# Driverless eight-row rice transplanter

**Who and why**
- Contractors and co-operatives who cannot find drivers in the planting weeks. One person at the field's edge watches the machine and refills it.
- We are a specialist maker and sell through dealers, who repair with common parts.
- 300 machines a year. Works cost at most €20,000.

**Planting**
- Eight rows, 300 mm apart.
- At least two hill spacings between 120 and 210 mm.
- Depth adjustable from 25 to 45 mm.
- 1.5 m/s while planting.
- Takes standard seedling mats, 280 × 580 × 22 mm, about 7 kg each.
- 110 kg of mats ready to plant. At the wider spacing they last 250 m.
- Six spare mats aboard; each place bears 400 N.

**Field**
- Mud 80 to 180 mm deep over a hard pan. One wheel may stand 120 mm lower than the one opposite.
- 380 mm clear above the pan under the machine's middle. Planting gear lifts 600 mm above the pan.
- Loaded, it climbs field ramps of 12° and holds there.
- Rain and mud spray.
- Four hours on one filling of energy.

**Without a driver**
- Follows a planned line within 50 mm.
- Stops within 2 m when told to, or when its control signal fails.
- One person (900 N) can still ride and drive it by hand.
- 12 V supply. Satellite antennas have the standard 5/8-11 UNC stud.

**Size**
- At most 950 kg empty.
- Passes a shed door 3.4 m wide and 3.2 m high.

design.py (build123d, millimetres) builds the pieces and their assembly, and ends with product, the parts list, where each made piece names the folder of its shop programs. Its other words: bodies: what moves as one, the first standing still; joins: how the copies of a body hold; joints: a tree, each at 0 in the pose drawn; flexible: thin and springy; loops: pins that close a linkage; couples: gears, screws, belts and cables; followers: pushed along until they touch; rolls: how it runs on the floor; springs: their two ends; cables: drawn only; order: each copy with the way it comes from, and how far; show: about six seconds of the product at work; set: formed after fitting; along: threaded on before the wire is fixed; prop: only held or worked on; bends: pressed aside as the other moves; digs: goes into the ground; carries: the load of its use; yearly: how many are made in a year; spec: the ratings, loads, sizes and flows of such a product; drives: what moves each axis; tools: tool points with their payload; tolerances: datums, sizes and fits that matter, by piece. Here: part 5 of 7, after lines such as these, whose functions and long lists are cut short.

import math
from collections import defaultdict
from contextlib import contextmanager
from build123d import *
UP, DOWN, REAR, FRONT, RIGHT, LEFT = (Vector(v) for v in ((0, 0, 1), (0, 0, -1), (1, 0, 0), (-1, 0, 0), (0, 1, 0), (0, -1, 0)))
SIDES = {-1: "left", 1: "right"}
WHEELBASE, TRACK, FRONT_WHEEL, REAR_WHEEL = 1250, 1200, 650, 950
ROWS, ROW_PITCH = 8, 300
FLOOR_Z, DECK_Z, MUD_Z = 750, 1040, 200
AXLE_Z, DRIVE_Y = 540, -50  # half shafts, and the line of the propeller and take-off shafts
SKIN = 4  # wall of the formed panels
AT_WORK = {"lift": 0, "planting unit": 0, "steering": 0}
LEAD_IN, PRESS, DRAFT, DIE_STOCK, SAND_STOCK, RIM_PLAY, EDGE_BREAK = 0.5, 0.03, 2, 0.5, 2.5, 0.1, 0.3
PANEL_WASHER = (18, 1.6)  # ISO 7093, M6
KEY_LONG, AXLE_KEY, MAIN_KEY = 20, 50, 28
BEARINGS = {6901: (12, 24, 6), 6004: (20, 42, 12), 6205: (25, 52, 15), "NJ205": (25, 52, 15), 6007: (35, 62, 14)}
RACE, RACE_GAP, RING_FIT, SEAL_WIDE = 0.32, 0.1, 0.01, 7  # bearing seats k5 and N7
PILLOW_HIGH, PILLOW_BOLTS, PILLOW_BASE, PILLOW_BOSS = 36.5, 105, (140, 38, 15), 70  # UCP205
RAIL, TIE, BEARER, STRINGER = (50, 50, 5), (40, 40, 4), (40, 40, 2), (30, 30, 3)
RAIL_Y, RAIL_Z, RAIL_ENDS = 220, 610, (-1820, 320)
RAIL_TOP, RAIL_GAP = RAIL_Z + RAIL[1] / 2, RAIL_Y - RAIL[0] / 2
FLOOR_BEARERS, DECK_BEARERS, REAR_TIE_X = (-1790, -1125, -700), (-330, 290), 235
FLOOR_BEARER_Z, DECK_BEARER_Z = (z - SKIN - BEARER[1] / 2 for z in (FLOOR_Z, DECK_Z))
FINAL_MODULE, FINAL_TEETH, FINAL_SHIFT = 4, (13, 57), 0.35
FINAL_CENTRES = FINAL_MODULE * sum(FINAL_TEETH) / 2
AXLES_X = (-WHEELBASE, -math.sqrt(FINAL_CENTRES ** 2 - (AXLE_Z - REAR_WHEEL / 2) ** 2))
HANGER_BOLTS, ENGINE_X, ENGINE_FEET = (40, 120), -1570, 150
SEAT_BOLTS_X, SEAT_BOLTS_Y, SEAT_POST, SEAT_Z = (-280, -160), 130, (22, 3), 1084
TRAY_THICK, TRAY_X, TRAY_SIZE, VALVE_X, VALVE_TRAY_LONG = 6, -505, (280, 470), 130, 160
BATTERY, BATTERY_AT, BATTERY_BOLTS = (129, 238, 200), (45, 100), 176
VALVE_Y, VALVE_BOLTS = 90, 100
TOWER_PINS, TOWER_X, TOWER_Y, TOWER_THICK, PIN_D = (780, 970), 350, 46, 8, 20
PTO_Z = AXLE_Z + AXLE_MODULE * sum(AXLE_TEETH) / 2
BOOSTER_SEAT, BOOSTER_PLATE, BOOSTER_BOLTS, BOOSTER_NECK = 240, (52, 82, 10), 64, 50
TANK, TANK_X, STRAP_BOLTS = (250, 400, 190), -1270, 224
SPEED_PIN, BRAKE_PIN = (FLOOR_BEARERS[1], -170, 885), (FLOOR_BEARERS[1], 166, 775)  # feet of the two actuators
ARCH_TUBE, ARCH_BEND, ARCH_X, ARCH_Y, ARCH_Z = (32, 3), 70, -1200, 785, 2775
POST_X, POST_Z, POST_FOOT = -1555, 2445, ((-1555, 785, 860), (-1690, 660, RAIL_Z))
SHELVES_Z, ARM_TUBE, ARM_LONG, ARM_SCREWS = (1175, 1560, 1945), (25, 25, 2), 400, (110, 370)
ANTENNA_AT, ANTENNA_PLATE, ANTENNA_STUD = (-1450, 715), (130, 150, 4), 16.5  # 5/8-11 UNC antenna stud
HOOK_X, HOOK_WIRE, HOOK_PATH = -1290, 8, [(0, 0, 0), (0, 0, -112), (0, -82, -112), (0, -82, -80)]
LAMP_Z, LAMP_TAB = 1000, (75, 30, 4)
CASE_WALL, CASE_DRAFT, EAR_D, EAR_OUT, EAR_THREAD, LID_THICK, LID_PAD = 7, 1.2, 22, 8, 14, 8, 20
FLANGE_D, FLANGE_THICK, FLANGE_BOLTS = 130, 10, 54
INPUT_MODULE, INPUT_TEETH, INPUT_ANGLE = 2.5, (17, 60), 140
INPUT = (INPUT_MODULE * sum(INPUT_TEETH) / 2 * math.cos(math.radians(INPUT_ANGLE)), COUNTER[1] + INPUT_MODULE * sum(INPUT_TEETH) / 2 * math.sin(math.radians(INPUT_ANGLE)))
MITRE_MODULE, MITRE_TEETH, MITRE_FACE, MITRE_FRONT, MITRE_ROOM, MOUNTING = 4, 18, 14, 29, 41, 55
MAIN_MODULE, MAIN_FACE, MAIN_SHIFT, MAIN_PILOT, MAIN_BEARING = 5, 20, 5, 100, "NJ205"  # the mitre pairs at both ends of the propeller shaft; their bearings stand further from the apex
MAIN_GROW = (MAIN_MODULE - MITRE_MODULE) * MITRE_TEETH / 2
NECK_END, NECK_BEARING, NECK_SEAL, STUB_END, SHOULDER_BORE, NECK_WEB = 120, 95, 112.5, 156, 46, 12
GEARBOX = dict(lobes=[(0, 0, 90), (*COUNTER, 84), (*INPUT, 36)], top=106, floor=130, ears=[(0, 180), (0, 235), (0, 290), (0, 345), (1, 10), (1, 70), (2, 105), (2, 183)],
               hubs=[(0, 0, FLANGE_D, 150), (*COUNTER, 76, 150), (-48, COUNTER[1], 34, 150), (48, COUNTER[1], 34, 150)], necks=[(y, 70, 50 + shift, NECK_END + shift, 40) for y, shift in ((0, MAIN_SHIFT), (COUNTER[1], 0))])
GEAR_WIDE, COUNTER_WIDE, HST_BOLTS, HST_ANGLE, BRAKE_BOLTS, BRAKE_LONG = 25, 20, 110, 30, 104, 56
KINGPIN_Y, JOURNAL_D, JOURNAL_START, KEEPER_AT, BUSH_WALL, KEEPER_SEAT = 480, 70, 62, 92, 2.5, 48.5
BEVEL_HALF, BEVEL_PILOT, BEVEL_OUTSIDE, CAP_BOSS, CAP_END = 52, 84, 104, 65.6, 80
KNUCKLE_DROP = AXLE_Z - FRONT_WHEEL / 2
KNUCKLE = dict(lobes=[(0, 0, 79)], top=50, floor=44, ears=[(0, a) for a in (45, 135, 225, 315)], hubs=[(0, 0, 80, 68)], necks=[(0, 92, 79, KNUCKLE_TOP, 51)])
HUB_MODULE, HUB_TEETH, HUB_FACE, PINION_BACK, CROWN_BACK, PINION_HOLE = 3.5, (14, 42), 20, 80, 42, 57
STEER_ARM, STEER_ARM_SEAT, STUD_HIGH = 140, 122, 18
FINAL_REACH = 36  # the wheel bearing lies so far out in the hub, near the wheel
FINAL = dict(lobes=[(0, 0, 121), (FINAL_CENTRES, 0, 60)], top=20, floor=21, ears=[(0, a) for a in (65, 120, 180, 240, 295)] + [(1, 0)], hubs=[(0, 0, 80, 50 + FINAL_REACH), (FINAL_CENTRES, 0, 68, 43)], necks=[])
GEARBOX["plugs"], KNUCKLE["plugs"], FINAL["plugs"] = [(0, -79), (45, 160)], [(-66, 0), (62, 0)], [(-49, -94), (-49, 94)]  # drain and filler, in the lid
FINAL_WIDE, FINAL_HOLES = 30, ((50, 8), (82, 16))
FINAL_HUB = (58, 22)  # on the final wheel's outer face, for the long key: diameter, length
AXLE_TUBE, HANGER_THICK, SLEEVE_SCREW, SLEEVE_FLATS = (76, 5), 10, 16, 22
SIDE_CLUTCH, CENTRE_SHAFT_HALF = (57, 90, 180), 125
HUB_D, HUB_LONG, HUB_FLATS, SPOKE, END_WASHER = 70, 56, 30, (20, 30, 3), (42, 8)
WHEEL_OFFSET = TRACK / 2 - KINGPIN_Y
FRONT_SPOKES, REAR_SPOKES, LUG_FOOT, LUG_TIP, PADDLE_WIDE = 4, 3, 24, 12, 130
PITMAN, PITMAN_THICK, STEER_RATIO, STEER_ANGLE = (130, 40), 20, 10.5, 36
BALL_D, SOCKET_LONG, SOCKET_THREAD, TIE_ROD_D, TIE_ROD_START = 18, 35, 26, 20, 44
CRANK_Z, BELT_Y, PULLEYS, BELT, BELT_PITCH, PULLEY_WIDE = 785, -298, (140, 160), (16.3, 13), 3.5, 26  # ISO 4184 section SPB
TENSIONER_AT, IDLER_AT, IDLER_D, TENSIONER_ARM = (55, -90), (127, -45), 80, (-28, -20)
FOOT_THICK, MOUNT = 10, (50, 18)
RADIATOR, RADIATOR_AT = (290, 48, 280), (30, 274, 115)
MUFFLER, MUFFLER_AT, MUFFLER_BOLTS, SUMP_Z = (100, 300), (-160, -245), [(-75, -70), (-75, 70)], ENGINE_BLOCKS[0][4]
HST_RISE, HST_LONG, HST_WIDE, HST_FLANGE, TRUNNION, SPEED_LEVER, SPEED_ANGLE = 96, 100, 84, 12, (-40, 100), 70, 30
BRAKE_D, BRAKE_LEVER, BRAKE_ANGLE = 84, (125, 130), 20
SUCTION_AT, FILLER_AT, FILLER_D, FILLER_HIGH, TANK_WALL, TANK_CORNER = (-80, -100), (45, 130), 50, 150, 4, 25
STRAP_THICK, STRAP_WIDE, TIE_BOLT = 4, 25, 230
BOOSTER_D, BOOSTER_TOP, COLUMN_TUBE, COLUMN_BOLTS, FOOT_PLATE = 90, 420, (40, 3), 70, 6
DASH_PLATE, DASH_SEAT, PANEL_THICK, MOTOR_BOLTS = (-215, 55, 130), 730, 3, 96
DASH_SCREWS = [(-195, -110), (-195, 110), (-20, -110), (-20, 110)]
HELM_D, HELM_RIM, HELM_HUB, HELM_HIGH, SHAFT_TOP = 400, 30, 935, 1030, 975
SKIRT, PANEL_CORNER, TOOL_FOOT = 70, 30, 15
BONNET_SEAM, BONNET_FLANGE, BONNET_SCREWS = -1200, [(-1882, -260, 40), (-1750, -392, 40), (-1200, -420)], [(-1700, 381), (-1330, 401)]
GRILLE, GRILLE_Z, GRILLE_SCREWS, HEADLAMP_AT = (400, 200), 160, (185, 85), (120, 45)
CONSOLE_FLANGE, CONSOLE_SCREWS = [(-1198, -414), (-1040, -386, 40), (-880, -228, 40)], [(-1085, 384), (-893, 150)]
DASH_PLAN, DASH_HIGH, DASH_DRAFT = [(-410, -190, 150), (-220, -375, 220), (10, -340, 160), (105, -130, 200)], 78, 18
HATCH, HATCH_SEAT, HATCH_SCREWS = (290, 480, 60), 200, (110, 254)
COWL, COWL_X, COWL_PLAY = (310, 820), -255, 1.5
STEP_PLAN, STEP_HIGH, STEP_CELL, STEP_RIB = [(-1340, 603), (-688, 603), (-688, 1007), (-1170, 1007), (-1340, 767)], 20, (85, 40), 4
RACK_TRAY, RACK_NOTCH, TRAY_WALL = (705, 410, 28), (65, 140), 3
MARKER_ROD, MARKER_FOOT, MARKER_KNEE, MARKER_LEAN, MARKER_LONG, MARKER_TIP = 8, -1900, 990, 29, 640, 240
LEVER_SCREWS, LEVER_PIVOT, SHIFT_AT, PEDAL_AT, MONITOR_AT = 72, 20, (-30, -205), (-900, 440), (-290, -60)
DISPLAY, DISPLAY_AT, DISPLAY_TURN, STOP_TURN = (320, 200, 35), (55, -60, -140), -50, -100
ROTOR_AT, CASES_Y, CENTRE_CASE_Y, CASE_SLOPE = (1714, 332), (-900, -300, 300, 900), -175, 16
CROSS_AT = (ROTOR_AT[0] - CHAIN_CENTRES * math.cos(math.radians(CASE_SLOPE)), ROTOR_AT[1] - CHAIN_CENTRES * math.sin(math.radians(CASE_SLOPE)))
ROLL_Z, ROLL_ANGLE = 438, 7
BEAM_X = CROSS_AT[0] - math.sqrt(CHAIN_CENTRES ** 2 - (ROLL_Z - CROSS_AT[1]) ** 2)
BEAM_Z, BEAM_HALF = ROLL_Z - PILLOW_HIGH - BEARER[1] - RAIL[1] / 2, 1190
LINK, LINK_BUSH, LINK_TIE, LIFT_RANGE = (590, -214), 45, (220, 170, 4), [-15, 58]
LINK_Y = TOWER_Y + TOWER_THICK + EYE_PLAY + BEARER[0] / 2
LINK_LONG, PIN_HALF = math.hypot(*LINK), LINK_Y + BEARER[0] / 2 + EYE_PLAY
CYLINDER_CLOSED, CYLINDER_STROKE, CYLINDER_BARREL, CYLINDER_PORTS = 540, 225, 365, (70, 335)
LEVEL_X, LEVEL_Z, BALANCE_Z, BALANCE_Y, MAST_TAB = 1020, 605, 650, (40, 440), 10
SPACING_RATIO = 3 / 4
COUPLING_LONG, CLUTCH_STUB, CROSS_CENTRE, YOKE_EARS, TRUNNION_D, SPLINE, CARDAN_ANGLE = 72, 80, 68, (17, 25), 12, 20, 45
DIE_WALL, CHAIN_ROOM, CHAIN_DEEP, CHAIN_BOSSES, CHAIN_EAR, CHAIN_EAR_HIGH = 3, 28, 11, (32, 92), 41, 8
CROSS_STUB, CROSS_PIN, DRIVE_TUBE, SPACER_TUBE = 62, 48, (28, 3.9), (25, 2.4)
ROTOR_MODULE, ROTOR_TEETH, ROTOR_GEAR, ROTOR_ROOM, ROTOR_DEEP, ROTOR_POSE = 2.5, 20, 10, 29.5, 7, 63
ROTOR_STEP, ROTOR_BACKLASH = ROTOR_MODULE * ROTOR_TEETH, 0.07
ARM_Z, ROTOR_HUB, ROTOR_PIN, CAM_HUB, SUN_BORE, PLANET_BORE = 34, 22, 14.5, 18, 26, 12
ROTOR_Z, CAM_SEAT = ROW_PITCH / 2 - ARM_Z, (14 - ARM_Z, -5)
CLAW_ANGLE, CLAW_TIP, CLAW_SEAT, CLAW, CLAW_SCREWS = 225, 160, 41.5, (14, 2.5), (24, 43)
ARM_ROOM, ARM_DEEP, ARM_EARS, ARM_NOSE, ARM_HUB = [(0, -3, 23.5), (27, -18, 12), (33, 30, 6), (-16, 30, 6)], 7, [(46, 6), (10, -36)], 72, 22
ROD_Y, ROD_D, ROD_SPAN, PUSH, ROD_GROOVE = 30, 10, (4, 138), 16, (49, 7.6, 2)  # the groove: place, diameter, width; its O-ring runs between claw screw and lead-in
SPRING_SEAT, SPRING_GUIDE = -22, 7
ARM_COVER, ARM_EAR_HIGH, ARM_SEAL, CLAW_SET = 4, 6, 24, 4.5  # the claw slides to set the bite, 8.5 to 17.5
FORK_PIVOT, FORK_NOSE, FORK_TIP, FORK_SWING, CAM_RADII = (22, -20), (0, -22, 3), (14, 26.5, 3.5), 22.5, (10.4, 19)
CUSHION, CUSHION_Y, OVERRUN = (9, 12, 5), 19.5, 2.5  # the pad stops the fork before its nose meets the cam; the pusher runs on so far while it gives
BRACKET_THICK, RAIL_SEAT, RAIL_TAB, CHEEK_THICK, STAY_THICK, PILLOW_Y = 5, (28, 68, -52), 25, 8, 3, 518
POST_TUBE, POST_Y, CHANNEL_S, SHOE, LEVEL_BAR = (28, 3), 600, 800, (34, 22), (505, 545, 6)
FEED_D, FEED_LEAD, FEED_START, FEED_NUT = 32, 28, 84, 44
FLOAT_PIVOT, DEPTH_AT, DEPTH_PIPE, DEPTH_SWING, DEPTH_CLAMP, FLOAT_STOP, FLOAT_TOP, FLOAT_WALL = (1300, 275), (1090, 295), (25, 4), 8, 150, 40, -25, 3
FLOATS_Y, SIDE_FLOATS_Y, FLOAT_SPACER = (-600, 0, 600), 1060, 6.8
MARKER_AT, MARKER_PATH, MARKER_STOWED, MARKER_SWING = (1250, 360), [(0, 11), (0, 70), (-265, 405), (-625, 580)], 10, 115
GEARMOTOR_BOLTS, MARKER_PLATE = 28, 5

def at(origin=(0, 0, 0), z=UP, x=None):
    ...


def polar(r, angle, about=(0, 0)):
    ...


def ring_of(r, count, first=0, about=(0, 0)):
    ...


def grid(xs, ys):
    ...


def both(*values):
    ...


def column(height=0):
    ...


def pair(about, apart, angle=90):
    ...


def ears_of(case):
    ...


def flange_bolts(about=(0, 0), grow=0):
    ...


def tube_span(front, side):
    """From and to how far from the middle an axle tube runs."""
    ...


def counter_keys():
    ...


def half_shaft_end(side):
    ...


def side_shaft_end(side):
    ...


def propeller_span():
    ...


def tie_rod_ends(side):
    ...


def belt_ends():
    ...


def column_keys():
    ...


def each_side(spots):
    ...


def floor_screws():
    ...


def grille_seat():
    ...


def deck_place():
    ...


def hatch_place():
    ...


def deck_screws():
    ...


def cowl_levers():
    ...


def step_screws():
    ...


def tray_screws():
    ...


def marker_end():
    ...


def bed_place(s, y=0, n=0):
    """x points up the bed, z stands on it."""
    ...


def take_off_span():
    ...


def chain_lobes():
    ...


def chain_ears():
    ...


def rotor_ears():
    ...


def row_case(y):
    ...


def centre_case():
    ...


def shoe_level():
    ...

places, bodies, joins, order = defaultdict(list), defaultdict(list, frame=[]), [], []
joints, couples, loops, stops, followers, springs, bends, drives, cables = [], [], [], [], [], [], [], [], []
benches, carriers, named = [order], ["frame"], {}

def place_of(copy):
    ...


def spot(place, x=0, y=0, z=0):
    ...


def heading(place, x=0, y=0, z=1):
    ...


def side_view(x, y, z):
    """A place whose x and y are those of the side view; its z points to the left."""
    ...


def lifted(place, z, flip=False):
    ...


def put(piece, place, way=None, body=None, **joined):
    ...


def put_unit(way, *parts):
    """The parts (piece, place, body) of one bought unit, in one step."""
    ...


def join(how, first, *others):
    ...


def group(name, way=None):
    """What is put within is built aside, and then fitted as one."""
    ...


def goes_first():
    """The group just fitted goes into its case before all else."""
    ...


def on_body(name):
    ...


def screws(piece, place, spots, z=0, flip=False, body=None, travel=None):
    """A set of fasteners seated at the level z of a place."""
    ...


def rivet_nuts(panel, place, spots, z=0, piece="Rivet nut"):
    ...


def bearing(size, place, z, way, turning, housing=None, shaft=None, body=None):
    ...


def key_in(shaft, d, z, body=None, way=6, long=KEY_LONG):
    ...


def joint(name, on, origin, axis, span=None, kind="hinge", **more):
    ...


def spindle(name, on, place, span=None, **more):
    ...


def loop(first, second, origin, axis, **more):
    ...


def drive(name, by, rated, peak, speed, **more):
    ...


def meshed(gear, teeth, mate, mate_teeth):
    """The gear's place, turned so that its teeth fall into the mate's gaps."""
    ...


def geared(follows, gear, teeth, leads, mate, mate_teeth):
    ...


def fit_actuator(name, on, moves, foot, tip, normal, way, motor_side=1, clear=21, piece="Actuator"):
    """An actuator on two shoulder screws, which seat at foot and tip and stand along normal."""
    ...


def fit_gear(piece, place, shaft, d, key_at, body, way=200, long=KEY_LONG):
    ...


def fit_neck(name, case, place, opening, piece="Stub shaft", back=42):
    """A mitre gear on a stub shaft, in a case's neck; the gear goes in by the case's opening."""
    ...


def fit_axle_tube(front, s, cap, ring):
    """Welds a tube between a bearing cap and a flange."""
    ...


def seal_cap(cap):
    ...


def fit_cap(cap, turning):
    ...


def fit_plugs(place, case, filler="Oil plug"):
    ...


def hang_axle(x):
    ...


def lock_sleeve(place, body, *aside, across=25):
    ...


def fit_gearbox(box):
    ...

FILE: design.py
def fit_front_leg(box, s, side):
    inward, out = LEFT * s, RIGHT * (s * 150)
    centre = Vector(-WHEELBASE, s * KINGPIN_Y, AXLE_Z)
    head, half, hub = at(centre, inward, DOWN), at(centre, inward, REAR), at(centre + DOWN * KNUCKLE_DROP, inward, UP)
    ring = at((-WHEELBASE, s * (tube_span(True, s)[0] - FLANGE_THICK), AXLE_Z), -inward, REAR)
    upright = meshed(at(centre, DOWN, REAR), MITRE_TEETH, half, MITRE_TEETH)
    lower = at(hub.position, UP, heading(upright, 1, 0, 0))
    crown = meshed(at(hub.position, -inward, UP), HUB_TEETH[1], lower, HUB_TEETH[0])
    axle = at(hub.position, inward, heading(crown, 1, 0, 0))
    knuckle_body, shaft_body, pinion_body, wheel_body = (f"{name} {side}" for name in ("knuckle", "kingpin shaft", "kingpin pinion", "front wheel"))
    with group(f"front leg {side}", out):
        cap = fit_axle_tube(True, s, head, ring)
        seal_cap(cap)
        with group(f"half shaft {side}", out * 3):  # the bearing is pressed on by its inner ring, with the shaft's end on the anvil
            shaft = put(f"Half shaft {side}", half, None, "front axle")
            bearing(6205, head, MOUNTING, -50, "front axle", cap, shaft)
        top_mitre = fit_gear("Mitre gear", half, shaft, 25, counter_keys()[0], "front axle", -50)
        key_in(shaft, 25, half_shaft_end(s) - 15, "front axle")
    screws("Bolt M10x25", ring, flange_bolts(), FLANGE_THICK)
    with group(f"kingpin case {side}", out):
        case = put("Bevel case", head)
        mitre = fit_neck(shaft_body, case, upright, inward, "Kingpin shaft")
        put("Case cover", lifted(head, -BEVEL_HALF, True), 30)
        screws("Bolt M10x20", head, flange_bolts(), -BEVEL_HALF - TRAY_THICK, True)
    screws("Bolt M10x25", head, flange_bolts(), BEVEL_HALF + FLANGE_THICK)
    with on_body(knuckle_body):
        with group(knuckle_body, DOWN * 120):
            housing = put(f"Knuckle {side}", hub)
            with group(pinion_body, UP * 110):
                pinion = put("Kingpin pinion", lower, None, pinion_body)
                bearing(6007, lower, PINION_BACK, 30, pinion_body, housing, pinion)
            put("Journal bush", at(centre + DOWN * JOURNAL_START, DOWN, inward), -70, press=housing)
            with group(f"front hub {side}", inward * 220):
                stub = named[wheel_body] = put("Front wheel shaft", axle, None, wheel_body)
                wheel = fit_gear("Crown wheel", crown, stub, 35, -31, wheel_body)
                bearing(6007, crown, CROWN_BACK, 120, wheel_body, housing, stub)
                outer = bearing(6205, axle, KNUCKLE["top"], 30, wheel_body, None, stub)[0]
            goes_first()  # the crown wheel goes in before its pinion
            put("Knuckle lid", lifted(hub, KNUCKLE["top"]), 40, press=outer)
            screws("Bolt M8x20", hub, ears_of(KNUCKLE), KNUCKLE["top"] + LID_THICK)
            fit_plugs(hub, KNUCKLE)
            put("Seal 35x52", lifted(hub, -KNUCKLE["hubs"][0][3]), -100, press=housing)
        screws("Bolt M10x16", hub, [(KNUCKLE_DROP - KEEPER_AT, 0)], KEEPER_SEAT)
    joint(knuckle_body, "frame", centre + DOWN * KEEPER_AT, UP, [-46, 34] if s > 0 else [-34, 46])
    spindle(pinion_body, knuckle_body, lifted(lower, PINION_BACK))
    joint(wheel_body, knuckle_body, hub.position, LEFT)
    loop(pinion_body, shaft_body, spot(upright, 10, 0, STUB_END - 15), UP)
    geared(shaft_body, mitre, MITRE_TEETH, "front axle", top_mitre, MITRE_TEETH)
    geared(wheel_body, wheel, HUB_TEETH[1], pinion_body, pinion, HUB_TEETH[0])


def fit_rear_leg(cross, s, side):
    inward, out, body = LEFT * s, RIGHT * (s * 150), f"rear wheel {side}"
    centre, pinion_at = Vector(0, s * KINGPIN_Y, REAR_WHEEL / 2), Vector(AXLES_X[1], s * KINGPIN_Y, AXLE_Z)
    box, keyed = at(centre, inward, pinion_at - centre), heading(cross, 1, 0, 0)
    small = at(pinion_at, inward, keyed)
    large = meshed(box, FINAL_TEETH[1], small, FINAL_TEETH[0])
    cap, ring = lifted(at(cross.position, -inward, REAR), MAIN_SHIFT), box * Pos(FINAL_CENTRES, 0, FINAL["top"] + LID_PAD)
    with group(f"rear leg {side}", out):
        join("press", fit_cap(fit_axle_tube(False, s, cap, ring), "rear axle"), named["centre shaft"])
    screws("Bolt M10x25", cap, flange_bolts(grow=MAIN_GROW), BEVEL_HALF + FLANGE_THICK)
    key_in(named["centre shaft"], 25, -s * (CENTRE_SHAFT_HALF - 15), "rear axle", [keyed * 5, out * 3])
    put("Side clutch", at(cross.position, -inward, keyed), 450, "rear axle")
    with group(f"final drive {side}", out * 3):
        case = put("Final case", box)
        with group(f"rear hub {side}", inward * 220):
            stub = named[body] = put("Rear wheel shaft", large, None, body)
            wheel = fit_gear("Final wheel", lifted(large, -FINAL_WIDE / 2), stub, 35, -FINAL_HUB[1] / 2, body, -200, AXLE_KEY)
            put("Final spacer", lifted(large, -FINAL["floor"] - FINAL_REACH), -150, body)
            bearing(6007, large, -FINAL["floor"] - FINAL_REACH - BEARINGS[6007][2], -150, body, case, stub)
            rings = [bearing(6205, large, FINAL["top"], 30, body, None, stub)[0]]
        with group(f"side shaft {side}", inward * 100):
            shaft = put(f"Side shaft {side}", small, None, "rear axle")
            pinion = fit_gear("Final pinion", lifted(small, -FINAL_WIDE / 2), shaft, 25, 0, "rear axle", -60)
            bearing(6205, small, -FINAL["floor"] - BEARINGS[6205][2], -30, "rear axle", case, shaft)
        goes_first()  # the pinion's lower bearing lies under the wheel
        rings.append(bearing(6205, small, FINAL["top"], 400, "rear axle", None, shaft)[0])
        put("Final lid", lifted(box, FINAL["top"]), 400, press=rings)
        screws("Bolt M8x20", box, ears_of(FINAL), FINAL["top"] + LID_THICK)
        fit_plugs(box, FINAL)
        put("Seal 35x52", lifted(box, -FINAL["hubs"][0][3]), -120, press=case)
        key_in(shaft, 25, side_shaft_end(s) - 15, "rear axle")
    screws("Bolt M10x25", ring, flange_bolts(), FLANGE_THICK)
    joint(body, "frame", centre, LEFT, **({"after": AT_WORK} if s < 0 else {}))
    if s < 0:
        geared("rear axle", pinion, FINAL_TEETH[0], body, wheel, FINAL_TEETH[1])
    else:
        geared(body, wheel, FINAL_TEETH[1], "rear axle", pinion, FINAL_TEETH[0])


def fit_wheel(end, side, spokes):
    body = f"{end.lower()} wheel {side}"
    place = lifted(place_of(named[body]), -WHEEL_OFFSET, True)
    with on_body(body):
        with group(body, heading(place) * 100):
            hub = put("Wheel hub", place)
            arms = [put(f"{end} spoke", place * Rot(0, 0, 360 * k / spokes) * at(z=REAR, x=RIGHT), 30, weld=hub) for k in range(spokes)]
            put(f"{end} gusset", lifted(place, SPOKE[1] / 2), 40, weld=[hub, *arms])
            rim = put(f"{end} rim", place, -80, weld=arms)
            named[f"{body} tyre"] = put(f"{end} tyre", at(place.position, heading(place), DOWN), "poured", overmould=rim)  # pressed and vulcanised on the rim
        put("End washer", lifted(place, HUB_LONG / 2), 20)
        screws("Bolt M12x25", place, [(0, 0)], HUB_LONG / 2 + END_WASHER[1])


def fit_axles():
    box = side_view(-WHEELBASE, DRIVE_Y, AXLE_Z)
    with group("front axle", DOWN * 400):
        fit_gearbox(box)
        fit_brake()
        for s, side in SIDES.items():
            fit_front_leg(box, s, side)
    hang_axle(AXLES_X[0])
    keyed, (start, end) = heading(place_of(named["propeller"]), 1, 0, 0), propeller_span()
    with on_body("propeller"), group("propeller shaft", [REAR * 50, DOWN * 200]):
        tube = put("Propeller tube", at((start, DRIVE_Y, AXLE_Z), REAR))
        sleeves = [put("Shaft sleeve", at((x, DRIVE_Y, AXLE_Z), way, keyed), -30, weld=tube) for x, way in ((start, REAR), (end, FRONT))]
    centre = Vector(AXLES_X[1], DRIVE_Y, AXLE_Z)
    nose = at(centre, FRONT, keyed)
    cross = meshed(side_view(*centre), MITRE_TEETH, nose, MITRE_TEETH)
    spindle("rear axle", "frame", cross)
    with group("rear axle", [REAR * 50, DOWN * 300]):
        pinion = fit_neck("propeller", put("Rear axle case", at(centre, LEFT, FRONT)), nose, LEFT, "Propeller stub")
        with on_body("rear axle"), group("centre shaft", LEFT * 220):
            named["centre shaft"] = put("Centre shaft", cross)
            mitre = fit_gear("Main mitre gear", cross, named["centre shaft"], 25, (MITRE_FRONT + MOUNTING + MAIN_SHIFT) / 2, None, long=MAIN_KEY)
        for s, side in SIDES.items():
            fit_rear_leg(cross, s, side)
    hang_axle(AXLES_X[1])
    for sleeve in sleeves:
        lock_sleeve(place_of(sleeve), "propeller", across=SLEEVE_FLATS - 2 * PRESS)
    geared("propeller", pinion, MITRE_TEETH, "rear axle", mitre, MITRE_TEETH)
    for side in SIDES.values():
        fit_wheel("Front", side, FRONT_SPOKES)
        fit_wheel("Rear", side, REAR_SPOKES)


def bolted(piece, place, spots, grip, body=None, paths=None):
    """Bolts seated on a place, with nuts under a grip."""
    bolts = [put(piece, place * Pos(*p), path, body) for p, path in zip(spots, paths)] if paths else screws(piece, place, spots, body=body)
    screws(f"Nut {piece.split()[1].partition('x')[0]}", place, spots, -grip, True, body, int(piece.partition("x")[2]) - grip + 1)
    return bolts


def strapped(piece, base, half, high):
    screws("Tie bolt", base, grid(both(half), [0]), TIE_BOLT - 16, travel=20)
    screws("Nut M6", base, grid(both(half), [0]), -TRAY_THICK, True, travel=16)
    put(piece, lifted(base, high), 40)
    screws("Nut M6", base, grid(both(half), [0]), high + STRAP_THICK, travel=24)


def fit_brake():
    back = at((-WHEELBASE, DRIVE_Y + GEARBOX["hubs"][0][3], PTO_Z), RIGHT, REAR)
    way = polar(1, BRAKE_LEVER[1])
    lever = at((-WHEELBASE, BRAKE_PIN[1], PTO_Z), RIGHT, (way[0], 0, way[1]))
    key_in(named["countershaft"], 25, -GEARBOX["hubs"][0][3] - 20, "countershaft")
    named["brake"] = put_unit(60, ("Brake", back, None), ("Brake discs", at(back.position, RIGHT, heading(place_of(named["countershaft"]), 1, 0, 0)), "countershaft"), ("Brake lever", lever, "brake lever"))
    screws("Bolt M8x25", back, pair((0, 0), BRAKE_BOLTS, 0), 10)
    spindle("brake lever", "frame", lever, [-BRAKE_ANGLE, 0])


def fit_power():
    crank, pump = (side_view(*p) for p in belt_ends())
    face = side_view(INPUT[0] - WHEELBASE, DRIVE_Y - GEARBOX["top"] - LID_PAD, AXLE_Z + INPUT[1])
    output = meshed(lifted(face, MOUNTING + GEAR_WIDE + 0.5 - GEARBOX["top"] - LID_PAD), INPUT_TEETH[0], place_of(named["counter wheel"]), INPUT_TEETH[1])
    trunnion = at((spot(face, *TRUNNION).X, SPEED_PIN[1], spot(face, *TRUNNION).Z), RIGHT, UP)
    with group("hydrostat", [LEFT * 160, UP * 300]):
        unit = named["hydrostat"] = put_unit(None, ("Hydrostat", face, None), ("Hydrostat output", output, "hydrostat motor"), ("Hydrostat input", pump, "hydrostat pump"), ("Trunnion lever", trunnion, "speed lever"))
        pinion = fit_gear("Input pinion", output, unit[1], 20, GEAR_WIDE / 2, "hydrostat motor", -40)
    screws("Bolt M10x30", face, pair((0, 0), HST_BOLTS, HST_ANGLE), HST_FLANGE, travel=150)
    driven = fit_gear("Pump pulley", pump, unit[2], 25, 0, "hydrostat pump", 40)
    spindle("hydrostat motor", "frame", face)
    spindle("hydrostat pump", "frame", pump)
    spindle("speed lever", "frame", trunnion, [-SPEED_ANGLE, SPEED_ANGLE])
    geared("hydrostat motor", pinion, INPUT_TEETH[0], "countershaft", named["counter wheel"], INPUT_TEETH[1])
    drive("speed lever", fit_actuator("speed", "frame", "speed lever", Vector(SPEED_PIN), spot(trunnion, SPEED_LEVER), RIGHT, [RIGHT * 16, FRONT * 320]), 60, 70, 16, brake=True)
    drive("rear wheel left", unit[:2], 3200, 4200, 200, brake=True)  # the sum for all four wheels; the engine turns the pump, whose oil turns this motor
    drive("brake lever", fit_actuator("brake", "frame", "brake lever", Vector(BRAKE_PIN), spot(place_of(named["brake"][2]), BRAKE_LEVER[0]), RIGHT, [RIGHT * 16, FRONT * 320], clear=150), 80, 100, 11, brake=True)

    middle, feet = Pos(ENGINE_X, 0, CRANK_Z), grid(both(ENGINE_FEET), both(RAIL_Y))
    put_unit(30, *[("Engine mount", Pos(ENGINE_X + x, y, RAIL_TOP), None) for x, y in feet])
    with group("engine", [UP * 150, FRONT * 60, UP * 500]):
        engine = put_unit(None, ("Engine", middle, None), ("Crankshaft", crank, "crankshaft"))
        driver = fit_gear("Engine pulley", crank, engine[1], 25, 0, "crankshaft", 40)
    rails, stack = Pos(ENGINE_X, 0, RAIL_TOP), FOOT_THICK + 2 * MOUNT[1]
    screws("Engine mount", rails, feet, stack - MOUNT[1], travel=20)
    screws("End washer", rails, feet, stack, travel=10)
    bolted("Bolt M10x120", lifted(rails, stack + END_WASHER[1]), feet, stack + END_WASHER[1] + RAIL[1], paths=[[UP * 122, RIGHT * math.copysign(100, y)] for _, y in feet])
    put("Radiator", middle * Pos(*RADIATOR_AT), RIGHT * 100)
    screws("Bolt M8x20", middle * at((RADIATOR_AT[0], 176, -70), RIGHT, REAR), grid(both(55), [0]))
    put("Muffler", middle * Pos(MUFFLER_AT[0], 0, MUFFLER_AT[1]), DOWN * 200)
    screws("Bolt M8x20", middle, MUFFLER_BOLTS, SUMP_Z - 6, True)
    put_unit(60, ("Tensioner", crank, None), ("Tensioner idler", crank * Pos(*IDLER_AT), "belt idler"))
    screws("Bolt M10x60", crank, [TENSIONER_AT], TENSIONER_ARM[1])
    spindle("belt idler", "frame", crank * Pos(*IDLER_AT))
    belt = put("Drive belt", crank, "wound")  # it is laid on with the idler swung back
    spindle("crankshaft", "frame", crank)
    couples.append({"follows": "hydrostat pump", "drive": "crankshaft", "between": [driven, driver], "belt": belt})
    drive("crankshaft", engine, 48, 55, 19200)

    shelf = lifted(place_of(named["shelf"]), TRAY_THICK)
    named["tank"] = put("Fuel tank", shelf, [UP * 200, REAR * 500])
    screws("Grommet", shelf, [SUCTION_AT], TANK[2], travel=12)
    strapped("Tank strap", shelf * Rot(0, 0, 90), STRAP_BOLTS, TANK[2])
    seat = place_of(named["tray"]) * Pos(*BATTERY_AT, TRAY_THICK)
    put("Battery", seat, 100)
    strapped("Battery strap", seat, BATTERY_BOLTS / 2, BATTERY[2])


def fit_steering():
    booster = put_unit(320, ("Booster", column(), None), ("Booster output", column(), "pitman"), ("Booster input", column(), "steering"))
    screws("Bolt M10x25", column(BOOSTER_SEAT + 12), grid([0], both(BOOSTER_BOLTS)))
    spindle("pitman", "frame", column(BOOSTER_SEAT), [-STEER_ANGLE, STEER_ANGLE])
    spindle("steering", "frame", column(BOOSTER_TOP), [-STEER_ANGLE * STEER_RATIO, STEER_ANGLE * STEER_RATIO])
    couples.append({"follows": "pitman", "drive": "steering", "ratio": 1 / STEER_RATIO, "between": booster[1:], "unit": True})
    for s, side in SIDES.items():
        (inner, outer), body = tie_rod_ends(s), f"tie rod {side}"
        along = (outer - inner).normalized()
        top = along.cross(UP).cross(along)
        with group(body, [UP * 20, REAR * 80]):
            put("Tie rod", at(inner, along), None, body)
            for ball, way in ((inner, along), (outer, -along)):
                put("Thin nut M12", at(ball + way * TIE_ROD_START, -way), 10, body)
            put_unit(along * -25, ("Rod end socket", at(inner, top, along), body), ("Rod end stud", at(inner, heading(column())), "pitman"))
            put_unit(along * 25, ("Rod end socket", at(outer, top, -along), body), ("Rod end stud", at(outer), f"knuckle {side}"))
        joint(body, "pitman", inner, UP, {"tilt": [-12, 12], "lean": [-12, 12], "turn": [-45, 45]}, "ball")
        loop(body, f"knuckle {side}", outer, UP, type="ball")
    under = column(-STUD_HIGH - PITMAN_THICK)
    with on_body("pitman"):
        put("Pitman arm", under, -40)
        put("End washer", lifted(under, 0, True), 20)
        screws("Bolt M12x25", under, [(0, 0)], -END_WASHER[1], True)
    with group("column tube", [heading(column()) * 100, REAR * 300]):
        tube = put("Column tube", column(BOOSTER_TOP + FOOT_PLATE))
        put("Column foot", column(BOOSTER_TOP), -20, weld=tube)
        put("Dash plate", column(DASH_SEAT - FOOT_PLATE), 20, weld=tube)
    screws("Bolt M8x20", column(BOOSTER_TOP + FOOT_PLATE), grid([0], both(COLUMN_BOLTS / 2)))


def fit_helm():
    with on_body("steering"), group("column shaft", heading(column()) * 380):
        shaft = put("Column shaft", column())
        for z in column_keys():
            key_in(shaft, 20, z)
    motor = put_unit(260, ("Steering motor", column(), None), ("Steering rotor", column(), "steering"))
    screws("Bolt M6x20", column(DASH_SEAT + SKIN + PANEL_THICK + 6), pair((0, 0), MOTOR_BOLTS))
    put("Steering wheel", column(HELM_HIGH), 60, "steering")
    screws("Bolt M8x20", column(SHAFT_TOP + 6), [(0, 0)], body="steering", travel=60)
    drive("steering", motor, 7, 16, 540)


def fit_lever(name, base, handle, seat, span, screw="Cap screw M5x16"):
    parts = named[name] = put_unit(40, (base, seat, None), (handle, lifted(seat, LEVER_PIVOT), name))
    screws(screw, seat, pair((0, 0), LEVER_SCREWS, 0), 4, travel=42)
    joint(name, "frame", spot(seat, z=LEVER_PIVOT), RIGHT, span, holds_by=parts)


def fit_floor():
    level = Pos(0, 0, FLOOR_Z)
    named["floor"] = put("Floor", Pos(0, 0, FLOOR_Z - SKIRT), [UP * 700, FRONT * 1400])
    screws("Tapping screw 13", level, floor_screws())
    rivet_nuts(named["floor"], level, each_side(BONNET_SCREWS + CONSOLE_SCREWS) + pair(PEDAL_AT, LEVER_SCREWS, 0))


def fit_bonnet():
    level, top = Pos(0, 0, FLOOR_Z), column(DASH_SEAT + SKIN + PANEL_THICK)
    put("Console", level, [UP * 6, REAR * 300, UP * 900])
    dash = put("Dash", column(DASH_SEAT + SKIN - DASH_HIGH), [heading(column()) * 16, UP * 16, heading(column()) * 400])
    rivet_nuts(dash, top, pair(MONITOR_AT, 3 * LEVER_SCREWS) + pair(SHIFT_AT, LEVER_SCREWS, 0), -PANEL_THICK)
    put("Dash panel", column(DASH_SEAT + SKIN), [heading(column()) * 16, UP * 16, heading(column()) * 400])
    screws("Panel washer", top, DASH_SCREWS, travel=10)
    screws("Bolt M6x16", top, DASH_SCREWS, PANEL_WASHER[1])
    put("Fuel cap", place_of(named["tank"]) * Pos(*FILLER_AT, TANK[2] + FILLER_HIGH), 30, press=named["tank"])
    put("Monitor", top * Pos(*MONITOR_AT), 30)
    screws("Cap screw M5x20", top, pair(MONITOR_AT, 3 * LEVER_SCREWS), 4)
    fit_lever("shift lever", "Lever base", "Shift lever", top * Pos(*SHIFT_AT), [-10, 25], "Cap screw M5x20")
    with group("bonnet", [UP * 6, FRONT * 800]):
        nose, lamps, corners = level * grille_seat(), grid(both(HEADLAMP_AT[0]), HEADLAMP_AT[1:]), grid(*[both(v) for v in GRILLE_SCREWS])
        rivet_nuts(put("Bonnet", level), nose, corners)
        put("Grille", nose, 30)
        screws("Cap screw M5x16", nose, corners, PANEL_THICK)
        screws("Headlamp", nose, lamps, PANEL_THICK, travel=30)
        screws("Bolt M6x12", nose, lamps, 0, True)
    screws("Cap screw M5x16", level, each_side(BONNET_SCREWS + CONSOLE_SCREWS), SKIN)
    foot = level * Pos(MARKER_FOOT, 0)
    with group("centre marker", UP * 40):
        rod = put("Centre marker", foot)
        put("Nut M8", foot, -30)
        put("Marker tip", foot * marker_end(), 50, glue=rod)
    put("Nut M8", lifted(foot, -SKIN, True), 100)


def fit_deck():
    for s in SIDES:
        grating = at((0, 0, FLOOR_Z - SKIN + STEP_HIGH / 2), UP * s, REAR)
        put("Side step", grating, [UP * 70, REAR * 250, UP * 1200])
        screws("Tapping screw 32", Pos(grating.position), [(x, s * y) for x, y in step_screws()], STEP_HIGH / 2)
    put("Floor mat", Pos(0, 0, FLOOR_Z), [UP * 330, REAR * 480, UP * 800], glue=named["floor"])
    fit_lever("brake pedal", "Pedal base", "Brake pedal", Pos(*PEDAL_AT, FLOOR_Z), [-20, 0])
    rivet_nuts(put("Deck", deck_place(), [UP * 340, REAR * 1200]), hatch_place(), grid(*[both(v) for v in HATCH_SCREWS]))
    screws("Tapping screw 13", Pos(0, 0, DECK_Z), deck_screws())
    put("Battery hatch", hatch_place(), 80)
    screws("Cap screw M5x16", hatch_place(), grid(*[both(v) for v in HATCH_SCREWS]), SKIN)
    screws("Cowl buffer", Pos(0, 0, DECK_Z), grid(SEAT_BOLTS_X, both(SEAT_BOLTS_Y)), travel=60)
    rivet_nuts(put("Seat cowl", Pos(COWL_X, 0, DECK_Z), 60), Pos(COWL_X, 0, SEAT_Z), [p for lever in cowl_levers() for p in pair(lever, LEVER_SCREWS, 0)])
    for name, (x, y) in zip(("marker lever", "lift lever"), cowl_levers()):
        fit_lever(name, "Lever base", "Cowl lever", Pos(COWL_X + x, y, SEAT_Z), [-25, 25])
    put("Seat", Pos(0, 0, SEAT_Z), 60)
    screws("Bolt M8x100", Pos(0, 0, DECK_BEARER_Z - BEARER[1] / 2), grid(SEAT_BOLTS_X, both(SEAT_BOLTS_Y)), 0, True, travel=[DOWN * 102, FRONT * 30])


def fit_racks():
    long, wide, thick = LAMP_TAB
    for s, side in SIDES.items():
        for z in SHELVES_Z:
            shelf = Pos((POST_X + ARCH_X) / 2, s * (ARCH_Y + sum(ARM_SCREWS) / 2), z)
            put("Rack tray", shelf, RIGHT * (450 * s))
            screws("Tapping screw 13", shelf, tray_screws(), TRAY_WALL, travel=60)
        mast = place_of(named[f"antenna plate {side}"])
        put("Antenna", lifted(mast, ANTENNA_PLATE[2]), 40)
        put("Radio" if s > 0 else "Antenna nut", lifted(mast, 0, True), [DOWN * 80, LEFT * (300 * s)])
        tab = place_of(named[f"lamp tab {side}"]) * Pos(long - wide / 2, 0)
        put("Work lamp", lifted(tab, thick), FRONT * 200)
        screws("Bolt M8x20", tab, [(0, 0)], 0, True)
    tab = place_of(named["display tab"]) * Pos(long - wide / 2, 0)
    put("Display", tab * Rot(0, 0, DISPLAY_TURN), REAR * 300 + LEFT * 300)
    put("Stop button", lifted(tab, thick) * Rot(0, 0, STOP_TURN), 30)
    screws("Bolt M8x25", tab, [(0, 0)], thick + 4)
    hook = spot(place_of(named["hook"]), *HOOK_PATH[2])
    put("Spare steering wheel", at(hook + RIGHT * 30 + UP * (HOOK_WIRE / 2 + HELM_RIM - HELM_D / 2), LEFT, DOWN), [UP * 36, LEFT * 150], linked=named["hook"])


def fit_pillow_block(place, shaft, turning, way):
    join("press", put_unit(way, ("Pillow block", place, None), ("Pillow block ring", place, turning))[1], shaft)  # locked by the ring's two set screws


def fit_take_off():
    keyed, (start, end) = heading(place_of(named["take-off"]), 1, 0, 0), take_off_span()
    seat = at((DECK_BEARERS[1], DRIVE_Y, PTO_Z), REAR, LEFT)
    line, sleeve = at(seat.position, REAR, keyed), lifted(place_of(named["take-off"]), NECK_END + 0.5)
    put("Take-off coupling", sleeve, 145, "take-off")
    lock_sleeve(sleeve, "take-off", RIGHT * 30)
    with group("take-off shaft", [REAR * 1500]):
        shaft = put("Take-off shaft", at((end, DRIVE_Y, PTO_Z), REAR, keyed), None, "take-off")
        fit_pillow_block(seat, shaft, "take-off", 80)
        for z in (-15, start - end + 15):
            key_in(shaft, 25, z, "take-off")
        clutch = named["clutch"] = put_unit(80, ("Clutch field", seat, None), ("Clutch rotor", line, "take-off"), ("Clutch armature", at(seat.position, REAR, heading(input_place(), 1, 0, 0)), "planting"))
        key_in(clutch[2], 25, CLUTCH_STUB + 21, "planting")
    join("press", clutch[1], shaft)
    lock_sleeve(lifted(sleeve, COUPLING_LONG - 2 * SLEEVE_SCREW), "take-off", RIGHT * 30)
    bolted("Bolt M10x70", Pos(DECK_BEARERS[1], DRIVE_Y, PTO_Z + PILLOW_HIGH + BEARER[1]), pair((0, 0), PILLOW_BOLTS), BEARER[1] + PILLOW_BASE[2] + 3)
    spindle("planting", "frame", lifted(line, 60))
    couples.append({"follows": "planting", "drive": "take-off", "ratio": SPACING_RATIO, "between": clutch[:0:-1], "unit": True})
    tray = place_of(named["valve tray"]) * Pos(0, VALVE_Y, TRAY_THICK)
    put("Lift valve", tray, 30)
    bolted("Bolt M8x25", lifted(tray, 8), pair((0, 0), VALVE_BOLTS), 8 + TRAY_THICK)


def fit_pin(place, body):
    put("Link pin", place, -220, body)
    put("End washer", lifted(place, PIN_HALF), 20, body)
    screws("Bolt M12x25", place, [(0, 0)], PIN_HALF + END_WASHER[1], body=body)


def fit_lift():
    reach = Vector(LINK[0], 0, LINK[1])
    low, high = (Vector(TOWER_X, 0, z) for z in TOWER_PINS)
    for name, link in (("lift", at(low + reach, -reach, reach.cross(RIGHT))), ("top link", at(high, reach, reach.cross(LEFT)))):
        with on_body(name), group(name, reach * 0.3):
            tie = put("Link tie", link * at((-BEARER[0] / 2, 0, LINK_LONG / 3), FRONT, UP))
            for y in both(LINK_Y):
                bar = put("Link bar", link * Pos(0, y), heading(link, 60, 0, 0), weld=tie)
                for z in (0, LINK_LONG):
                    put("Link eye", link * at((0, y, z), RIGHT * y), 50, weld=bar)
            for k in range(4):
                eye = f"Link eye-{len(places['Link eye']) - k}"
                put("Link bush", place_of(eye), 50, press=eye)
    line = (high + reach - low).normalized()
    ram = put_unit(line * 700, ("Lift cylinder", at(low, LEFT, line), "lift cylinder"), ("Lift piston", at(high + reach, LEFT, line), "lift piston"))
    fit_cardan()
    nose = at((BEAM_X, 0, ROLL_Z), FRONT, UP)
    with on_body("mast"), group("mast", REAR * 200):
        housing = put("Roll housing", nose)
        cheeks = [put("Mast plate", side_view(*(low + reach + RIGHT * y)), RIGHT * y, weld=housing) for y in (-TOWER_Y, TOWER_Y + TOWER_THICK)]
        put("Mast tab", at((LEVEL_X - MAST_TAB, 0, LEVEL_Z), REAR, UP), 30, weld=cheeks)
        put("Journal bush", lifted(nose, JOURNAL_START), -70, press=housing)
    for pivot in (low, high):
        fit_pin(side_view(*pivot), "frame")
        fit_pin(side_view(*(pivot + reach)), "mast")
    out = (high + reach - low).length - CYLINDER_CLOSED
    joint("lift", "frame", low, LEFT, LIFT_RANGE, after={"planting unit": 0, "rear wheel left": 0})
    joint("top link", "frame", high, LEFT, LIFT_RANGE)
    joint("mast", "lift", low + reach, RIGHT, LIFT_RANGE)
    joint("lift cylinder", "frame", low, LEFT, [LIFT_RANGE[0] - 1, LIFT_RANGE[1]])
    joint("lift piston", "lift cylinder", high + reach, line, [-out, CYLINDER_STROKE - out], "slide")
    loop("top link", "mast", high + reach, LEFT)
    loop("lift piston", "mast", high + reach, LEFT)
    drive("lift", ram, 2900, 3400, 25, brake=True)  # at 120 and 140 bar, with the shortest lever, at the top


def feed_place():
    return side_view(BEAM_X, 0, ROLL_Z) * Rot(0, 0, 270)


def input_place():
    return meshed(at((BEAM_X, 0, ROLL_Z), FRONT, UP), MITRE_TEETH, feed_place(), MITRE_TEETH)


def fit_cardan():
    hubs = {"planting": lifted(place_of(named["clutch"][2]), CLUTCH_STUB + 0.5), "unit input": lifted(input_place(), NECK_END + 0.5)}
    front, rear = (spot(hub, z=CROSS_CENTRE) for hub in hubs.values())
    along, outer = (rear - front).normalized(), heading(input_place(), 1, 0, 0)
    inner = outer.cross(along).normalized()
    put_unit([REAR * 40, DOWN * 400], *[("Cardan yoke", lifted(hub, CROSS_CENTRE), body) for body, hub in hubs.items()], ("Cardan tube", at(front, along, inner), "cardan tube"), ("Cardan spline", at(rear, -along, inner), "cardan spline"),
             ("Cardan cross", at(front, outer.cross(inner), outer), "front cross"), ("Cardan cross", at(rear, outer.cross(inner), outer), "rear cross"))
    for body, hub in hubs.items():
        lock_sleeve(hub, body)
    square = inner.cross(outer)
    swing = lambda start, end, axis: [limit - math.degrees(math.asin(start.cross(end).dot(axis))) for limit in both(CARDAN_ANGLE)]
    joint("front cross", "planting", front, outer, swing(REAR, square, outer))
    joint("cardan tube", "front cross", front, inner, swing(square, along, inner))
    joint("cardan spline", "cardan tube", (front + rear) / 2, along, [-40, 40], "slide")
    joint("rear cross", "cardan spline", rear, inner, swing(along, square, inner))
    for s in SIDES:
        loop("rear cross", "unit input", rear + outer * (s * sum(YOKE_EARS) / 2), outer)


def fit_chain_case(case, shafts, sealed, ears):
    """shafts: (piece, place, body) at the cross drive's end and at the far end."""
    seats = [(case * Pos(lobe[0], 0), end) for lobe, end in zip(chain_lobes(), CHAIN_BOSSES)]

    def fit_half(flip):
        half = put("Chain case half", lifted(case, 0, flip))
        for seat, end in seats[:sealed]:
            put("Seal 20x35", lifted(lifted(seat, 0, flip), end - 1, True), -20, press=half)
        return [bearing(6004, lifted(seat, 0, flip), end - 9 - BEARINGS[6004][2], -100, body, half)[1] for (seat, end), (_, _, body) in zip(seats, shafts)]

    made, wheels, rings = [], [], fit_half(True)
    put("Sprocket spacer", lifted(seats[1][0], -CHAIN_DEEP, True), -100, shafts[1][2])
    for (piece, place, body), (seat, _), ring in zip(shafts, seats, rings):
        level = (seat.position - place.position).dot(heading(place))
        made.append(put(piece, place, heading(case) * -300, body, press=ring))
        wheels.append(fit_gear("Sprocket", lifted(place, level), made[-1], 20, level, body))
    put("Sprocket spacer", lifted(seats[1][0], CHAIN_DEEP), 200, shafts[1][2])
    chain = put("Chain", case, "wound")  # laid round the sprockets and closed with its link
    with group(f"lid over {chain}", heading(case) * 200):
        for ring, shaft in zip(fit_half(False), made):
            join("press", ring, shaft)
    bolted("Bolt M6x25", lifted(case, CHAIN_EAR_HIGH), ears, 2 * CHAIN_EAR_HIGH)
    return made, wheels, chain

def fit_arm(name, rotor, cover, shaft, centre, hand, phase):
    along = Vector(polar(1, CLAW_ANGLE)[0], 0, polar(1, CLAW_ANGLE)[1])
    flat, own, side = at(centre, RIGHT, along), at(centre, RIGHT * hand, along), SIDES[hand]
    line, out = flat * at((0, ROD_Y, 0), REAR, LEFT), RIGHT * (hand * 50)
    fork_body, rod_body = f"{name} fork", f"{name} pusher"
    with on_body(name):
        lid = lifted(flat, -hand * (ARM_DEEP + ARM_COVER / 2) - ARM_COVER / 2)
        put("Arm seal", lid, out, press=put("Arm cover", lid, out))
        lobe = put(f"Cam {side}", own * Rot(0, 0, -hand * (90 + phase)), out, rotor, press=cover)
        with group(name, out):
            arm = put(f"Planting arm {side}", own)
            wall = Pos(ARM_ROOM[2][0] + ARM_ROOM[2][2], hand * CUSHION_Y, -ARM_DEEP - DIE_STOCK) * Rot(0, -DRAFT, 0)
            pad = put("Pusher cushion", own * wall * at((0, 0, ARM_DEEP + DIE_STOCK), FRONT, RIGHT), -out, glue=arm)
            spring = put("Push spring", lifted(line, SPRING_SEAT), 110)
            with on_body(rod_body), group(rod_body, along * 100):
                rod = put("Push rod", line)
                put("Rod seal", lifted(line, ROD_GROOVE[0]), 100)
            fork = put("Fork", flat, -out, fork_body)
            put("Dowel 6x20", own * Pos(FORK_PIVOT[0], hand * FORK_PIVOT[1], 0.1 - ARM_DEEP), 25, press=arm)
            put("Pusher", lifted(line, ROD_SPAN[1]), 20, rod_body, press=rod)
            seat = flat * at((0, CLAW_SEAT, 0), RIGHT, REAR)
            put("Claw", seat, 20)
            screws("Cap screw M4x8", seat, grid(CLAW_SCREWS, [0]), CLAW[1])
        screws("Cap screw M4x10", own, [(x, hand * y) for x, y in ARM_EARS], ARM_EAR_HIGH - ARM_DEEP)
        put("Spring pin 4x20", own * at((0, 0, ARM_HUB - 6), FRONT), 25, press=[arm, shaft])
    joint(name, rotor, centre - RIGHT * (hand * ARM_Z), LEFT)
    joint(fork_body, name, spot(flat, *FORK_PIVOT), LEFT, [0, FORK_SWING])
    joint(rod_body, name, spot(line, z=ARM_NOSE - 15), along, [0, PUSH + OVERRUN], "slide")
    followers.extend({"joint": body, "between": pair, "toward": 1} for body, pair in ((fork_body, [fork, lobe]), (rod_body, [rod, fork])))
    bends.append([pad, fork])
    springs.append({"copy": spring, "from": [name, list(spot(line, z=SPRING_SEAT))], "to": [rod_body, list(spot(line, z=ROD_SPAN[0]))]})


def fit_rotor(body, y, hand, case):
    row, out = round((y + hand * ROW_PITCH / 2) / ROW_PITCH + (ROWS + 1) / 2), RIGHT * (hand * 60)
    centre = Vector(ROTOR_AT[0], y + hand * ROTOR_Z, ROTOR_AT[1])
    mid, upright = (at(centre, out, (polar(1, a)[0], 0, polar(1, a)[1])) for a in (ROTOR_POSE, CLAW_ANGLE))
    arms = {s: f"arm {row}{letter}" for s, letter in zip(SIDES, "ab")}
    with on_body(body):
        with group(f"rotor of row {row}", out):
            half, rings = put("Rotor case", lifted(mid, 0, True)), []
            put("Seal 28x40", lifted(mid, -ROTOR_DEEP - SEAL_WIDE), 30, press=half)
            carrier = put("Sun carrier", mid, -40, "planting unit", press=case)
            sun = put("Sun gear", lifted(mid, 0, True), -30, "planting unit")
            for s, name in arms.items():
                idle = mid * Pos(s * ROTOR_STEP, 0) * Rot(0, 0, 180 / ROTOR_TEETH)
                put("Dowel 10x26", lifted(idle, -13), 30, press=half)
                idler = put("Idler gear", idle, 30, f"{name} idler")
                axle = Pos(heading(mid, s * 2 * ROTOR_STEP, 0, 0)) * upright
                with group(f"{name} shaft", out):
                    shaft = named[name] = put("Planet shaft", axle, None, name)
                    planet = put("Planet gear", axle, -30, name)
                    bearing(6901, axle, -13, -20, name, half, shaft)
                    rings.append(bearing(6901, axle, ROTOR_DEEP, 60, name, None, shaft)[0])
                joint(f"{name} idler", body, idle.position, LEFT)
                couples.extend({"follows": follows, "drive": body, "ratio": ratio, "between": pair, "planet": True} for follows, ratio, pair in ((f"{name} idler", 1, [idler, sun]), (name, -1, [planet, idler])))
            cover = put("Rotor cover", mid, 70, press=rings)
            screws("Cap screw M5x12", mid, rotor_ears(), 6)
            for s, name in arms.items():
                fit_arm(name, body, cover, named[name], spot(mid, s * 2 * ROTOR_STEP, 0, ARM_Z), hand, ROTOR_POSE + 90 * s)
        put("Spring pin 6x32", mid * at((0, 0, ROTOR_PIN), RIGHT * hand), 40, press=[cover, named[f"{body} shaft"]])


def fit_unit_frame():
    beam = put("Beam", at((BEAM_X, 0, BEAM_Z), RIGHT, UP))
    pipe = put("Depth pipe", side_view(DEPTH_AT[0], 0, DEPTH_AT[1]), FRONT * 60, "depth")
    pipe_seat = lambda y: side_view(DEPTH_AT[0], y, DEPTH_AT[1])
    threaded = [(y, "Case bracket", side_view(CROSS_AT[0], y - CHAIN_EAR_HIGH, CROSS_AT[1]), None, beam) for y in CASES_Y]
    threaded += [(y, "Float arm", pipe_seat(y - 0.2), "depth", pipe) for y in (*FLOATS_Y, *both(SIDE_FLOATS_Y))]
    lever = pipe_seat(CASES_Y[0] - CHAIN_EAR_HIGH - BRACKET_THICK)
    for y, piece, place, body, core in sorted([*threaded, (CASES_Y[0] - 1, "Depth lever", lever, "depth", pipe)], key=lambda entry: abs(entry[0])):
        named[piece] = put(piece, place, RIGHT * math.copysign(BEAM_HALF + 80 - abs(y), y), body, weld=core)
    for s in SIDES:
        put("Cheek", side_view(BEAM_X, s * (BEVEL_HALF + FLANGE_THICK) + CHEEK_THICK * (s > 0), ROLL_Z), UP * 50, weld=beam)
        put("Marker plate", at((BEAM_X - RAIL[0] / 2 - MARKER_PLATE * (s > 0), s * MARKER_AT[0], MARKER_AT[1]), REAR * s, RIGHT * s), FRONT * 50, weld=beam)
    put("Case stay", side_view(BEAM_X, CENTRE_CASE_Y - CHAIN_EAR_HIGH, BEAM_Z), REAR * 50, weld=beam)
    put("Pillow seat", at((BEAM_X, PILLOW_Y, ROLL_Z - PILLOW_HIGH - BEARER[1] / 2), REAR, UP), UP * 50, weld=beam)
    posts = [put("Platform post", side_view(BEAM_X, y, BEAM_Z), FRONT * 50, weld=beam) for y in both(POST_Y)]
    put("Level bar", at((LEVEL_X - LEVEL_BAR[2], 0, LEVEL_BAR[0]), REAR, RIGHT), FRONT * 50, weld=posts)
    for y, post in zip(both(POST_Y), posts):
        put("Post shoe", bed_place(CHANNEL_S, y, shoe_level()), 30, rests=post)  # the platform lies on it and keeps it in the post
    clamp = bolted("Bolt M8x20", lifted(lever, BRACKET_THICK), [(DEPTH_CLAMP, 0)], 2 * BRACKET_THICK)
    joint("depth", "planting unit", pipe_seat(0).position, RIGHT, [0, DEPTH_SWING], holds_by=[*clamp, named["Depth lever"]])


def fit_drive_line():
    centre, foot = Vector(BEAM_X, 0, ROLL_Z), Vector(CROSS_AT[0], 0, CROSS_AT[1])
    cross = feed_place()
    stub = lambda y: ("Cross stub", side_view(*(foot + RIGHT * y)) * Rot(0, 0, 270), "cross drive")
    shafts, wheels, chain = fit_chain_case(centre_case(), [stub(CENTRE_CASE_Y), ("Input shaft", cross, "feed screw")], 2, chain_ears()[:-1])
    spindle("feed screw", "planting unit", cross)
    joint("cross drive", "planting unit", foot, LEFT)
    couples.append({"follows": "cross drive", "drive": "feed screw", "between": wheels, "belt": chain})
    for s in SIDES:
        with group(f"input cap {SIDES[s]}", RIGHT * 220):
            join("press", fit_cap(put("Bearing cap", at(centre, RIGHT * s, REAR)), "feed screw"), shafts[1])
        if s < 0:
            mitre = fit_gear("Mitre gear", cross, shafts[1], 25, counter_keys()[0], "feed screw", -200)
            with group("input case", RIGHT * 200):
                pinion = fit_neck("unit input", put("Bevel case", at(centre, LEFT, FRONT)), input_place(), LEFT)
        screws("Bolt M10x25", at(centre, RIGHT * s, FRONT * s), flange_bolts()[:2], BEVEL_HALF + FLANGE_THICK, travel=27)
    key_in(shafts[1], 25, -FEED_START - 17, "feed screw")
    geared("feed screw", mitre, MITRE_TEETH, "unit input", pinion, MITRE_TEETH)
    stubs = {CENTRE_CASE_Y: shafts[0]}
    for k, inner, length in ((1, CENTRE_CASE_Y, "Short"), (2, CENTRE_CASE_Y, "Middle"), (0, CASES_Y[1], "Outer"), (3, CASES_Y[2], "Outer")):
        y, body = CASES_Y[k], f"rotor {k + 1}"
        out, axle = RIGHT * math.copysign(40, y), side_view(ROTOR_AT[0], y, ROTOR_AT[1]) * Rot(0, 0, ROTOR_POSE + 90)
        tube = put(f"{length} drive tube", stub(max(y, inner))[1], out, "cross drive")
        with group(f"chain case {k + 1}", out):
            (stubs[y], named[f"{body} shaft"]), wheels, chain = fit_chain_case(row_case(y), [stub(y), ("Rotor shaft", axle, body)], 1, chain_ears()[2:])
        named[body] = {s: f"Chain case half-{len(places['Chain case half']) - (s > 0)}" for s in SIDES}
        for s, end in zip(SIDES, sorted((y, inner))):
            put("Spring pin 6x32", at(foot + RIGHT * (end - s * CROSS_PIN), DOWN), 40, "cross drive", press=[tube, stubs[end]])
        spindle(body, "planting unit", axle)
        couples.append({"follows": body, "drive": "cross drive", "between": wheels[::-1], "belt": chain})


def fit_marker(s, side):
    seat, body = at((BEAM_X - RAIL[0] / 2, s * MARKER_AT[0], MARKER_AT[1]), FRONT, LEFT), f"marker {side}"
    hub, (knee, tip) = seat * Rot(0, 0, -s * MARKER_STOWED), [Vector(0, r, 22 - x) for x, r in MARKER_PATH[-2:]]
    motor = put_unit(-60, ("Marker motor", seat, None), ("Marker spindle", hub, body))
    named[f"marker motor {side}"] = motor[0]
    screws("Bolt M6x16", seat, ring_of(GEARMOTOR_BOLTS, 3, 270), MARKER_PLATE)
    with on_body(body):
        with group(body, FRONT * 50):
            boss = put("Marker hub", hub)
            arm = put("Marker arm", lifted(hub, 22), UP * 30, weld=boss)
            put("Marker shoe", hub * at(tip, tip - knee) * Pos(0, 0, -8), 30, weld=arm)
        put("Spring pin 4x20", hub * at((0, 0, 38), REAR), 30, press=[boss, motor[1]])
    joint(body, "planting unit", seat.position, FRONT * s, [0, MARKER_SWING])
    drive(body, motor, 12, 25, 90, brake=True)
